We supply hand tools to nail salons and beauty wholesalers, and have no cuticle nipper of our own.
Please design one: a small hand-held cutter for trimming dead skin round the fingernail, sold mainly to professionals.

1. Volume: 120,000 a year.
2. Cutting: at least 6 mm of cutting edge, fine enough at the tip to work in the corner of a nail. The user must see the edges on the skin.
3. Hold: the tool lies in the palm with a finger supporting it just behind the jaws. Nothing there may catch skin.
4. Force: a firm squeeze is 30 N. The tips must bite with at least 2.5 times the squeeze, and the edges must survive it.
5. Life: 300 nips a day for three years.
6. Fit of the edges: when the jaws are shut, no gap above 0.02 mm anywhere along them, or they tear skin.
7. Return: the jaws reopen by themselves to at least 3 mm at the tips. Closing them on nothing takes no more than 6 N at the grip.
8. Storage: it goes in a pouch with room for 115 x 50 x 12 mm. The jaws stay shut there so that the edges are guarded, with no loose cap to lose.
9. Mass: 35 g at most, as it is held all day.
10. Hygiene: steam sterilising at 134 °C between clients. The handles must spread to at least 90 degrees for brushing and resharpening.
11. Price: the middle of the professional market. Cost matters, but not ahead of the cut.

We have forging, pressing, machining, heat treatment, grinding and polishing in house. Regular suppliers cover castings, sintered parts, springs, fasteners, turned parts, plastic mouldings, coatings and packaging.

## Design

**What the squeeze does to the tool**

The hand presses at the widest part of the handles, and the skin resists at the edges. I put the tips 20.4 mm ahead of the pivot and the widest grip about 63 mm behind it. The tips then bite with 63 / 20.4 = 3.1 times the squeeze, or 93 N at 30 N.

The worst load on the pivot comes from a nip at the heel of the edge, 13.2 mm ahead. There the force is 30 x 63 / 13.2 = 143 N, and the pivot carries 143 + 30 = 173 N. Three years at 300 nips a day is roughly 300,000 cycles, so the levers must stay below their fatigue limit.

The pouch would allow 115 mm of length. Spending all of it on the handles moves the grip back to about 78 mm and raises the heel force to 177 N. The thin edges and the plain lever's jaw root have little strength to spare, so I stop at 100 mm.

**Two plates in 5.5 mm**

The joint is 5.5 mm thick and 8 mm wide at the pivot, slim enough to rest on a finger. I considered a box joint, in which one lever passes through a slot in the other. It guides the edges well, but it splits 5.5 mm into three layers of about 1.8 mm. The slot must also be spread to pass the other lever and then closed, which is a costly step for a mid-priced tool.

A lap joint gives two plates of 2.75 mm, each milled from one open side. Its price is that the rivet alone keeps the edges level. The steps at the ends of the lap slant by 24 degrees and stay clear of the other plate, so that edge against edge is the only closing stop.

**Edges you can see, and skin that gets away**

The edges rise 2.9 mm above the joint's top face over 7.2 mm of length, so they reach the skin while the joint stays clear of it. That gives 7.8 mm of edge at a slope of 22 degrees. Behind the edges the jaws are hollowed, with a 0.9 mm window between them, and cut skin falls through.

Each blade has a 25 degree wedge. The last 0.3 mm is honed to 40 degrees, because a thinner edge would roll against its partner. Each heel is honed back 0.005 mm so that the tips touch first. The heel therefore gapes 0.01 mm at first touch, and I estimate that it closes at about 5 N of squeeze, of which 2.6 N goes into shutting the oiled jaws.

**The jaw that stands above its plate**

Both jaws rise to the same side, but the plain lever keeps the lower plate. Its whole nip passes through the foot of its front step. That foot is a round groove of 1.5 mm radius, sunk 0.5 mm into the lap, which leaves about 2.1 mm of plate where the underside starts to sweep up. My estimate there is 640 MPa at 30 N, against a fatigue limit near 700 MPa. The other steps have 0.3 mm at the foot.

**A spring that can be put away**

Two fixed leaves, one on each handle, would reopen the jaws simply. They would also hold them open in the pouch, so the tool would need a catch. A coil round the pivot would thicken the joint and trap skin.

I use one leaf that swivels on a screw in the spring lever's handle. Swung forward, it pushes on the other handle. Swung back, it lies between the handles: it reaches 29 mm from the screw, and the handle runs on for 36 mm. A shallow pip under its tail drops into a recess in either position. The handles must be spread to about 20 degrees before the leaf can swing.

The leaf is 0.45 mm thick and tapers from 5 mm wide at the screw to 2 mm at the tip. It is bent to relax with the tips 3.7 mm apart, as joint drag may hold back 0.4 mm. Closing bends it about 5.6 mm. As a 26 mm cantilever with a mean width of 3.6 mm, it pushes with 3 x 190,000 x 0.0273 x 5.6 / 26³ = 5.0 N. The stress at its root is 5.0 x 26 / 0.167 = 780 MPa, which hard-rolled 301 stainless bears.

**Keeping the leaf from propping the handles**

The leaf meets the other handle at a slant. On a flat inner face, the push at rest would run only about 16 degrees off the line from the leaf's root to its tip. Friction above about 0.3 would then lock the leaf as a strut.

So the plain lever has a track milled in that face: 11 mm radius, 3.2 mm wide and 1.1 mm deep. It turns the push to about 37 degrees off that line, which needs friction near 0.75 to lock. The leaf's end is curled through 65 degrees, so it slides on a round back and not on its cut end.

The track thins the handle where it bends hard. The moment there is 30 x (63 - 17) = 1,380 N mm, and the section modulus is about 4.6 mm³. That gives roughly 300 MPa, which is safe.

**Forging 240,000 levers**

The levers are martensitic stainless 420, hardened to about 52 HRC to hold an edge. Milling one from solid needs a blank of about 100 x 24 x 10 mm, near 190 g, for a lever of some 13 g. Castings risk pores in the honed edge. At this volume forging dies pay.

Forging asks for draft, so the handles are half round outside and are forged with a crown inside, which is milled flat. The levers need mirrored dies, because both jaws rise the same way while the handles cross. Laps, hollows, holes and track are cut while the steel is soft. Running faces and bevels are ground after hardening.

**Rivet, screw and leaf**

The rivet is soft 430 stainless, cold headed, with flush heads in 90 degree countersinks so that they don't catch the finger. The spring lever turns on a ground 3.47 mm journal in a 3.5 mm bore. The 3 mm tail is set fast in the plain lever. Shear at the lap is 173 / 7.07 = 24 MPa. The journal stops 0.2 mm short of the lap; if it reached the other plate, its shoulder would take the setting force and the levers would not be drawn together.

The screw is 304 stainless, headed and thread rolled, M2 right through the handle. The leaf is pierced, trimmed and bent in a progressive die. We buy bar, wire and strip; there are no catalogue parts.

**Putting it together**

1. Match two levers and oil the laps.
2. Put the leaf and screw on the spring lever. Run the screw down, ease it back 0.02 mm so that the leaf swivels, and peen its end flush.
3. Lay this lever on the plain lever, insert the rivet from above and set its tail until the lap is snug.
4. Run the joint in with oil, then hone the edges as a pair.

**Check against the brief**

- Volume: the processes suit 120,000 a year.
- Edge length: met, 7.8 mm. This is longer than the trade's 5 to 6 mm "half jaw", so it must not be sold as one.
- Fine tips: met, the jaws run to a point under 0.5 mm across the pair.
- View of the edges: met, as they rise above the joint.
- Nothing to catch skin at the joint: missed. The rivet is flush, but the seams at the ends of the lap narrow each time the jaws shut. The steps and plate ends must become arcs about the rivet, so that the seams keep one width; the jaw root's stress then needs working out again.
- Bite: met, 3.1 times at the widest grip, or about 2.8 after the spring and an oiled joint have taken their share.
- Edges at 30 N: to be tested. I estimate that the heel starts to yield at about 40 N. The points are not for hard nails.
- Life: to be tested. The plain lever's jaw root has the least margin, and the leaf must last as long at the 780 MPa of its root.
- Edge gap of 0.02 mm: to be tested. Heels honed back 0.02 mm would gape 0.04 mm at first touch, so each is honed back by only 0.005 mm, for 2 x 0.005 = 0.01 mm. The rivet's play can add 0.015 x 7.2 / 20.4 = 0.005 mm, which makes 0.015 mm. Whether such fine honing keeps within the last 0.005 mm is to be tested.
- Reopening to 3 mm: to be tested. I estimate that joint drag takes 0.2 to 0.4 mm, so a leaf that relaxed at 3.3 mm might leave only 2.9 mm. This one relaxes at 3.7 mm, which leaves at least 3.7 - 0.4 = 3.3 mm.
- Empty closing force: to be tested. I estimate 2.6 N oiled and 4.6 N dry.
- Pouch: met, 100 x 41 x 10 mm.
- Staying shut: missed. Only the joint's friction holds the jaws, so a knock can part them. The handles need a captive catch that folds clear of the palm, at the cost of another piece, which the swivelling leaf was meant to save. Its place, its hold on both handles and the way it folds still have to be worked out. The model below has neither this catch nor the round steps at the lap, and it can't be released without them.
- Mass: met, 27 g.
- Steam: every piece is stainless, but rusting of the 420 and in the closed lap is to be tested. The joint needs oil afterwards.
- Spread: met, 121.5 degrees.
- Price: probably missed. Two forged, milled and ground levers, honed as a pair, cost more than a mid-priced nipper can carry. I kept the cut ahead of the cost. Could you sell it above the middle of the market?

design.py (build123d, millimetres) builds the pieces and their assembly, and ends with product, the parts list, where each made piece names the folder of its shop programs. Its other words: bodies: what moves as one, the first standing still; joins: how the copies of a body hold; joints: a tree, each at 0 in the pose drawn; after: joints that move first; holds_by: the pair that keeps a setting, or hand, or load; flexible: thin and springy; stops: copies that meet at the end of a range; followers: pushed along until they touch; order: each copy with the way it comes from, and how far; show: about six seconds of the product at work; stands: false if it is held, hung or bolted down; set: formed after fitting; bends: pressed aside as the other moves; limbs: a latch, tab or flap that bends as part of its piece; yearly: how many are made in a year; spec: the ratings, loads, sizes and flows of such a product.

FILE: design.py
"""Cuticle nipper: two forged levers in a riveted lap joint, and a leaf spring that swivels on a screw."""
from functools import cache
from math import atan, cos, degrees, hypot, radians, sin, tan

from build123d import *


# Joint. A lever's origin is the rivet's axis in the lap face; its jaw points to -x and rises to +z.
THICK, WIDTH, TAPER = 5.5, 8, 1             # at the rivet; each side narrows toward the jaw by this angle
STEP, STEP_SLANT = 9.3, 24                  # the steps at both ends of the lap, on the centre line
STEP_R = 0.3                                # at the foot of a step
FOOT_R, FOOT_DEPTH = 1.5, 0.5               # round groove at the foot of the plain lever's front step, which carries its jaw
SEAM, ROOT_R = 0.7, 1.6                     # between a step and the other lever's plate; the plate's root
NECK, NECK_SPREAD, NECK_R = 13, 28, 8       # the joint's side runs out into the handle

# Jaw
TIP, HEEL, HEEL_RISE = -20.4, -13.2, 2.9    # ends of the cutting edge
HEEL_SLOPE, HEEL_R = 55, 3.2                # the sweep from the heel down to the joint's face
FLANK, FLANK_R = -8, 21                     # the side curves from here to the tip
CHIN, CHIN_R = -9, 12                       # the underside sweeps up from here to the tip
FACET = 37                                  # fall of the outer facet
WEDGE = 25                                  # between the facet and the inner bevel
LAND, LAND_WEDGE = 0.3, 40                  # honed along the edges of the riveted pair
HAIRLINE = 0.005                            # each heel is honed back, so that the tips touch first
WINDOW = 0.9                                # between the shut jaws, behind the edges
HOLLOW_R, HOLLOW_TURN, HOLLOW_RUN = 1.6, 40, 0.6    # the hollow ends early, to keep the jaw's root strong

# Handle. Places are measured along its inner face from the crotch.
CROTCH_X, CROTCH_GAP, CROTCH_R = 10.7, 0.5, 3
SPREAD, STRAIGHT, BOW_R, HANDLE = 21, 42, 40, 72.5
GROOVE_AT, GROOVE_W, GROOVE_DEPTH = 24.2, 1.3, 0.4  # the round cross groove, which fades toward the inner face
SCOOP = [(0.6, 6, 9), (1.6, 4.5, 6.8), (3, 3.6, 5.7), (5, 3.3, 5.4)]    # sections: place, depth, width
BOW = [(STRAIGHT, 3, 7.8), (52, 2.7, 8), (60, 2.4, 7), (66, 2.1, 5.4), (70, 1.8, 3.8), (71.8, 1.5, 2.6), (HANDLE, 0.8, 0.8)]
CREST = 0.3                                 # a section is widest this far from the inner face
BELLY = 1.4                                 # forged crown on the inner face, which is milled flat
TRACK_AT, TRACK_R, TRACK_W, TRACK_DEPTH = 6.5, 11, 3.2, 1.1     # in the plain lever: its slope leads the leaf's tip forward

# Rivet
RIVET_HEAD, SINK = 4.8, 5                   # flush heads in 90 degree countersinks
BORE, PLAY = 3.5, 0.03                      # the spring lever runs on the rivet's ground journal
RIVET_TAIL = 3                              # set fast in the plain lever
DRAW = 0.2                                  # the journal ends short of the lap, so that setting draws the levers together

# Leaf spring. Its origin is the screw's axis in the handle's inner face.
LEAF_T, LEAF_AT = 0.45, 33.7                # strip; the screw's place on the handle
TAIL, BASE, ARM, LIP = 12, 2.6, 18.2, 0.8   # straight lengths
BEND, BEND_R = 27.9, 16
CURL, CURL_R = 65, 2                        # the lip is curled on until the leaf rides on its round back
TAIL_W, LEAF_W, LIP_W = 2.4, 5.2, 2
TAIL_R, WAIST_R, LIP_R = 0.5, 25, 0.8
LEAF_HOLE = 2.1                             # turns on the screw's neck
PIP_AT, PIP_D, PIP_BASE, PIP_H = 10.5, 0.6, 1.6, 0.25   # shallow detent pressed into the tail
RECESS, RECESS_DEPTH = 1.1, 0.3             # takes half of the pip; the rest, drawn into the handle, preloads the tail

# Spring screw
SCREW_HEAD, SCREW_HEAD_H, SCREW_DOME_R, SLOT_W, SLOT_DEPTH = 4, 1.5, 1, 0.5, 0.7
THREAD, PITCH, THREAD_L = 2, 0.4, 3.05      # M2, right through the handle
EASE = 0.02                                 # the screw is run down on the leaf and eased back until this swivels
MOUTH = 2.5                                 # countersinks: one clears the thread's run-out, in the other the screw's end is peened flush

# Motion, in degrees
OPEN_REST, OPEN_FREE, OPEN_WIDE = 10.4, 20, 121.5   # the leaf is relaxed; it can swivel; the levers' flanks meet
AT_WORK, FLEX = 180, 13                     # the leaf swung forward; how far its arm bends

OVER, FAR = 0.2, 25                         # how far outlines and cuts run past the metal

TOP, SIDE, PLATE = THICK / 2, WIDTH / 2, STEP - SEAM
SLANT, LAP = tan(radians(STEP_SLANT)), 2 * STEP * cos(radians(STEP_SLANT))
EDGE_SLOPE = degrees(atan(HEEL_RISE / (HEEL - TIP)))
HOLLOW_LEAN = degrees(atan(cos(radians(EDGE_SLOPE)) / tan(radians(FACET + WEDGE))))
BEVEL = Pos(TIP, 0, TOP) * Rot(Y=-EDGE_SLOPE) * Rot(X=FACET + WEDGE)
HEEL_SET = degrees(atan(HAIRLINE / cos(radians(FACET + WEDGE)) / hypot(HEEL - TIP, HEEL_RISE)))
FACET_FACE = BEVEL * Pos(0, LAND * sin(radians(LAND_WEDGE - WEDGE)) / sin(radians(WEDGE))) * Rot(X=-WEDGE)
LAND_FACE = BEVEL * Rot(Z=-HEEL_SET) * Rot(X=-LAND_WEDGE)
HOLLOW = Pos(TIP, 0, TOP) * Rot(X=-HOLLOW_LEAN)
CROTCH = Pos(CROTCH_X, CROTCH_GAP / 2) * Rot(Z=SPREAD)
SEAT = CROTCH * Pos(LEAF_AT, 0) * Rot(X=90)
SEAT_BACK = SEAT * Pos(0, 0, -THREAD_L) * Rot(X=180)
TRACK = CROTCH * Pos(TRACK_AT, TRACK_DEPTH - TRACK_R)
UNDER_HEAD = LEAF_T + EASE


def station(place):
    """Frame on the handle's inner face: x along the handle, y outward."""
    turn = degrees(max(place - STRAIGHT, 0) / BOW_R)
    return CROTCH * Pos(min(place, STRAIGHT), -BOW_R) * Rot(Z=-turn) * Pos(0, BOW_R)


def section(place, depth, width):
    """A section of the handle as forged: half round outside, with a drafted crown on its inner face."""
    with BuildLine() as line:
        for z in (width / 2, -width / 2):
            flank = 0.1 * abs(z) - BELLY
            Bezier((CREST, z), (0.75 * depth, z), (depth, 0.65 * z), (depth, 0))
            Bezier((CREST, z), (flank, z), (flank, 0.9 * z), (-BELLY, 0))
    return station(place) * Plane.YZ.location * Face(Wire(line.edges()))


@cache
def shank(ruled=False):
    """The forged handle with its scooped neck, groove and bow, on a block from which the head is shaped."""
    taper = Line(SCOOP[-1], BOW[0])
    bow = Spline(*BOW, tangents=[taper % 1, Line(*BOW[-2:]) % 1])
    root = taper @ ((GROOVE_AT - SCOOP[-1][0]) / (STRAIGHT - SCOOP[-1][0]))
    lip = taper % 0 * GROOVE_W / 2
    groove = [root + lip * u - Vector(0, 1, 0.5) * GROOVE_DEPTH * (1 - u * u) for u in (k / 4 for k in range(-4, 5))]
    with BuildPart() as part:
        loft([section(*row) for row in SCOOP])
        for start, end in ((taper @ 0, root - lip), (root + lip, taper @ 1)):
            loft([section(*(start + (end - start) * k / 5)) for k in range(6)], ruled=True)
        loft([section(*row) for row in groove], ruled)
        loft([section(*(bow @ sin(radians(angle)))) for angle in range(0, 91, 3)], ruled)
        with Locations(station(SCOOP[0][0])):
            Box(2 * FAR, 2 * FAR, FAR, align=(Align.MAX, Align.CENTER, Align.CENTER))
    return part.part


def side(x, hand):
    """A point on the joint's side at +y (hand 1) or -y (hand -1)."""
    return Vector(x, hand * (SIDE + x * tan(radians(TAPER))))


def plan():
    """The spring lever from above: neck, plate, jaw, plate, inner face of the handle."""
    run_out = side(NECK, 1) + Vector(NECK_R, 0).rotate(Axis.Z, NECK_SPREAD)
    nose, corner, bow = (TIP - 2 * OVER, OVER), PLATE - SIDE * SLANT, station(STRAIGHT).position
    with BuildLine() as line:
        FilletPolyline(run_out, side(NECK, 1), side(-corner, 1), (-PLATE - WINDOW / 2 * SLANT, -WINDOW / 2),
                       (HEEL + ROOT_R, -WINDOW / 2), (HEEL, OVER), nose, radius=[NECK_R, 0, ROOT_R, ROOT_R, 0])
        RadiusArc(nose, side(FLANK, -1), -FLANK_R)
        FilletPolyline(side(FLANK, -1), side(corner, -1), (PLATE + CROTCH_GAP / 2 * SLANT, CROTCH_GAP / 2),
                       CROTCH.position, bow, radius=[0, ROOT_R, CROTCH_R])
        RadiusArc(bow, station(HANDLE + 2).position, BOW_R)
    return line.wire()


def elevation():
    """The head from the side: top face, heel, chin, bottom face."""
    run, end = 1 / tan(radians(HEEL_SLOPE)), NECK + SIDE
    peak = TOP + HEEL_RISE + OVER
    with BuildLine() as line:
        FilletPolyline((end, TOP), (HEEL + HEEL_RISE * run, TOP), (HEEL - OVER * run, peak), (TIP, peak), (TIP, TOP),
                       (CHIN, -TOP), (end, -TOP), radius=[HEEL_R, 0, 0, 0, CHIN_R])
    return line.wire()


def hollow():
    """The inner bevel and its run-out, seen along the bevel's fall."""
    heel = (HOLLOW.inverse() * Pos(HEEL, 0, TOP + HEEL_RISE)).position
    with BuildLine() as line:
        bevel = Line((-0.2 * heel.X, -0.2 * heel.Y), (heel.X, heel.Y))
        turn = JernArc(bevel @ 1, bevel % 1, HOLLOW_R, HOLLOW_TURN)
        run = PolarLine(turn @ 1, HOLLOW_RUN, direction=turn % 1)
        end = JernArc(run @ 1, run % 1, HOLLOW_R, 90 - degrees(atan((run % 1).Y / (run % 1).X)))
        PolarLine(end @ 1, TOP, 90)
    return line.wire()


def lever(plate, hole):
    """A lever with its jaw at -y. plate: 1 keeps the upper half of the joint, -1 the lower."""
    with BuildPart() as part:
        add(shank())
        with BuildSketch():  # sides of the head, inner face of the handle
            with BuildLine():
                add(edge := plan())
                Polyline(edge @ 0, ((edge @ 0).X, FAR), (HANDLE + FAR, FAR), edge @ 1)
            make_face()
        extrude(amount=FAR, both=True, mode=Mode.INTERSECT)
        with BuildSketch(Plane.XZ):  # joint faces, heel and chin
            with BuildLine():
                add(edge := elevation())
                Polyline(edge @ 0, ((edge @ 0).X, FAR), (HANDLE + FAR, FAR), (HANDLE + FAR, -FAR), ((edge @ 0).X, -FAR), edge @ 1)
            make_face()
        extrude(amount=FAR, both=True, mode=Mode.INTERSECT)
        with Locations(FACET_FACE, LAND_FACE):  # outer facet and land
            Box(FAR, FAR, THICK, align=(Align.CENTER, Align.CENTER, Align.MIN), mode=Mode.SUBTRACT)
        with BuildSketch(Plane(HOLLOW)):  # inner bevel and window
            with BuildLine():
                add(edge := hollow())
                Polyline(edge @ 0, ((edge @ 0).X, (edge @ 1).Y), edge @ 1)
            make_face()
        extrude(amount=FAR, both=True, mode=Mode.SUBTRACT)
        with BuildSketch(Plane.XZ.rotated((0, 0, STEP_SLANT))):  # lap
            with Locations((0, -plate * THICK)):
                RectangleRounded(LAP, 2 * THICK, STEP_R)
            if plate < 0:  # the front step sweeps down into its groove
                with Locations((-LAP / 2, 0)):
                    Circle(FOOT_R, mode=Mode.SUBTRACT)
                with Locations((FOOT_R - LAP / 2, THICK - FOOT_DEPTH)):
                    SlotOverall(2 * THICK, 2 * FOOT_R, rotation=90)
        extrude(amount=FAR / 2, both=True, mode=Mode.SUBTRACT)
        with Locations(Plane((0, 0, plate * TOP), z_dir=(0, 0, plate))):  # rivet hole
            CounterSinkHole(hole / 2, SINK / 2, counter_sink_angle=90)
    return part.part


def make_spring_lever():
    with BuildPart() as part:
        add(lever(1, BORE))
        with Locations(SEAT, SEAT_BACK):  # tapped hole
            CounterSinkHole(THREAD / 2, MOUTH / 2, THICK, counter_sink_angle=90)
        with Locations(SEAT), GridLocations(2 * PIP_AT, 0, 2, 1):  # a recess for each position of the leaf
            Hole(RECESS / 2, RECESS_DEPTH)
    return part.part


def make_plain_lever():
    with BuildPart() as part:
        add(lever(-1, RIVET_TAIL))
        with Locations(TRACK):
            Cylinder(TRACK_R, TRACK_W, mode=Mode.SUBTRACT)
    return mirror(part.part, Plane.XZ)


def make_rivet():
    head, land = RIVET_HEAD / 2, (SINK - RIVET_HEAD) / 2
    journal, tail = (BORE - PLAY) / 2, RIVET_TAIL / 2
    with BuildPart() as part:
        with BuildSketch(Plane.XZ):
            Polygon((0, -TOP), (head, -TOP), (head, land - TOP), (tail, SINK / 2 - tail - TOP), (tail, DRAW), (journal, DRAW),
                    (journal, TOP - SINK / 2 + journal), (head, TOP - land), (head, TOP), (0, TOP), align=None)
        revolve()
    return part.part


def leaf_line():
    """The middle of the strip from the side: flat base, bend, arm, curl, lip."""
    with BuildLine() as line:
        base = Line((-TAIL, LEAF_T / 2), (BASE, LEAF_T / 2))
        bend = JernArc(base @ 1, base % 1, BEND_R + LEAF_T / 2, BEND)
        arm = PolarLine(bend @ 1, ARM, BEND)
        curl = JernArc(arm @ 1, arm % 1, CURL_R + LEAF_T / 2, -CURL)
        PolarLine(curl @ 1, LIP, BEND - CURL)
    return line.wire()


def make_leaf_spring():
    end = leaf_line() @ 1
    with BuildPart() as part:
        with BuildSketch(Plane.XZ):
            trace(leaf_line(), LEAF_T)
        extrude(amount=LEAF_W, both=True)
        with BuildSketch():
            with BuildLine():
                half = [(-TAIL, TAIL_W / 2), (0, LEAF_W / 2), (end.X + LEAF_T, LIP_W / 2)]
                radii = [TAIL_R, WAIST_R, 0]
                FilletPolyline(*half, *[(x, -y) for x, y in reversed(half)], radius=radii + radii[::-1], close=True)
            make_face()
            Circle(LEAF_HOLE / 2, mode=Mode.SUBTRACT)
        extrude(amount=FAR, mode=Mode.INTERSECT)
        fillet(part.faces().sort_by_distance((end.X, 0, end.Y))[0].edges().sort_by(SortBy.LENGTH)[:2], LIP_R)
        for z, mode in ((0, Mode.ADD), (LEAF_T, Mode.SUBTRACT)):  # pip
            with Locations((-PIP_AT, 0, z - PIP_H / 2)):
                Cone(PIP_D / 2, PIP_BASE / 2, PIP_H, mode=mode)
    return part.part


def make_spring_screw():
    core, flare, crown = THREAD / 2, MOUTH / 2, UNDER_HEAD + SCREW_HEAD_H
    with BuildPart() as part:
        with BuildSketch(Plane.XZ):
            with BuildLine():
                FilletPolyline((0, -THREAD_L), (flare, -THREAD_L), (core, flare - core - THREAD_L), (core, UNDER_HEAD),
                               (SCREW_HEAD / 2, UNDER_HEAD), (SCREW_HEAD / 2, crown), (0, crown), radius=[0] * 4 + [SCREW_DOME_R])
                Line((0, crown), (0, -THREAD_L))
            make_face()
        revolve()
        with Locations((0, 0, crown)):
            Box(2 * SCREW_HEAD, SLOT_W, 2 * SLOT_DEPTH, mode=Mode.SUBTRACT)
    return part.part


PIVOT = Pos(0, 0, max(width for _, _, width in BOW) / 2)

if __name__ == "__main__":
    assembly = Compound(children=[
        PIVOT * make_plain_lever(),  # Plain lever-1
        PIVOT * make_spring_lever(),  # Spring lever-1
        PIVOT * make_rivet(),  # Rivet-1
        PIVOT * SEAT * make_leaf_spring(),  # Leaf spring-1
        PIVOT * SEAT * Rot(Z=90) * make_spring_screw(),  # Spring screw-1
    ])


def on_leaf(x, z):
    return list((PIVOT * SEAT * Pos(x, 0, z)).position)


INWARD, LEAF_ROOT = list(Plane(SEAT).z_dir), BASE + 1
product = {
    "name": "Cuticle nipper",
    "yearly": 120000,
    "pieces": {
        "Plain lever": {"folder": "plain_lever", "material": "stainless steel 420", "finish": "stainless steel"},
        "Spring lever": {"folder": "spring_lever", "material": "stainless steel 420", "finish": "stainless steel",
                         "threads": [{"male": False, "d": THREAD, "pitch": PITCH, "from": list(SEAT.position),
                                      "to": list(SEAT_BACK.position)}]},
        "Rivet": {"folder": "rivet", "material": "stainless steel 430", "finish": "stainless steel", "set": True},
        "Leaf spring": {"folder": "leaf_spring", "material": "stainless spring steel 301", "finish": "stainless steel", "flexible": True},
        "Spring screw": {"folder": "spring_screw", "material": "stainless steel 304", "finish": "stainless steel", "set": True,
                         "threads": [{"male": True, "d": THREAD, "pitch": PITCH, "from": [0, 0, -PITCH], "to": [0, 0, -THREAD_L]}]},
    },
    "stands": False,  # held in the hand
    "bodies": {"plain lever": ["Plain lever-1", "Rivet-1"], "spring lever": ["Spring lever-1", "Spring screw-1"], "leaf": ["Leaf spring-1"]},
    "joins": [["Rivet-1", "Plain lever-1", "stake"], ["Spring screw-1", "Spring lever-1", "stake"]],
    "joints": [
        {"name": "open", "type": "hinge", "on": "plain lever", "moves": "spring lever", "at": list(PIVOT.position), "axis": [0, 0, 1],
         "range": [0, OPEN_WIDE], "holds_by": ["Rivet-1", "Spring lever-1"]},  # lap and rivet head rub: the joint is set snug, then run in with oil
        {"name": "swivel", "type": "hinge", "on": "spring lever", "moves": "leaf", "at": on_leaf(0, 0), "axis": INWARD,
         "after": {"open": OPEN_FREE}, "holds_by": ["Leaf spring-1", "Spring lever-1"]},
    ],
    "stops": [{"joint": "open", "at": 0, "between": ["Spring lever-1", "Plain lever-1"]},
              {"joint": "open", "at": OPEN_WIDE, "between": ["Spring lever-1", "Plain lever-1"]}],
    "bends": [["Leaf spring-1", "Spring lever-1"]],
    "limbs": [{"name": "flex", "of": "Leaf spring-1", "box": [[LEAF_ROOT, -LEAF_W, -1], [2 * FAR, LEAF_W, FAR]],
               "at": on_leaf(LEAF_ROOT, LEAF_T / 2), "axis": list(Plane(SEAT).y_dir), "range": [0, FLEX],
               "after": {"open": OPEN_FREE, "swivel": AT_WORK}}],
    "followers": [{"joint": "flex", "between": ["flex", "Plain lever-1"], "toward": -1}],
    "order": [{"put": ["Plain lever-1"]},
              {"group": "sprung lever", "steps": [{"put": ["Spring lever-1"]},
                                                  {"put": ["Leaf spring-1"], "from": INWARD, "travel": 10},
                                                  {"put": ["Spring screw-1"], "from": INWARD, "travel": 10}]},
              {"put": ["@sprung lever"], "from": [0, 0, 1], "travel": 15},
              {"put": ["Rivet-1"], "from": [0, 0, 1], "travel": 12}],
    "spec": {"size": [100, 41, None], "grams": 27, "loads": [{"joint": "open", "newtons": 30}]},  # a firm nip of skin
    "show": [{"move": {"open": OPEN_FREE}, "seconds": 0.8}, {"move": {"swivel": AT_WORK}, "seconds": 1.4},
             {"move": {"open": 0}, "seconds": 0.8}, {"move": {"open": OPEN_REST}, "seconds": 0.5},
             {"move": {"open": 0}, "seconds": 0.5}, {"move": {"open": OPEN_REST}, "seconds": 0.5}],
}
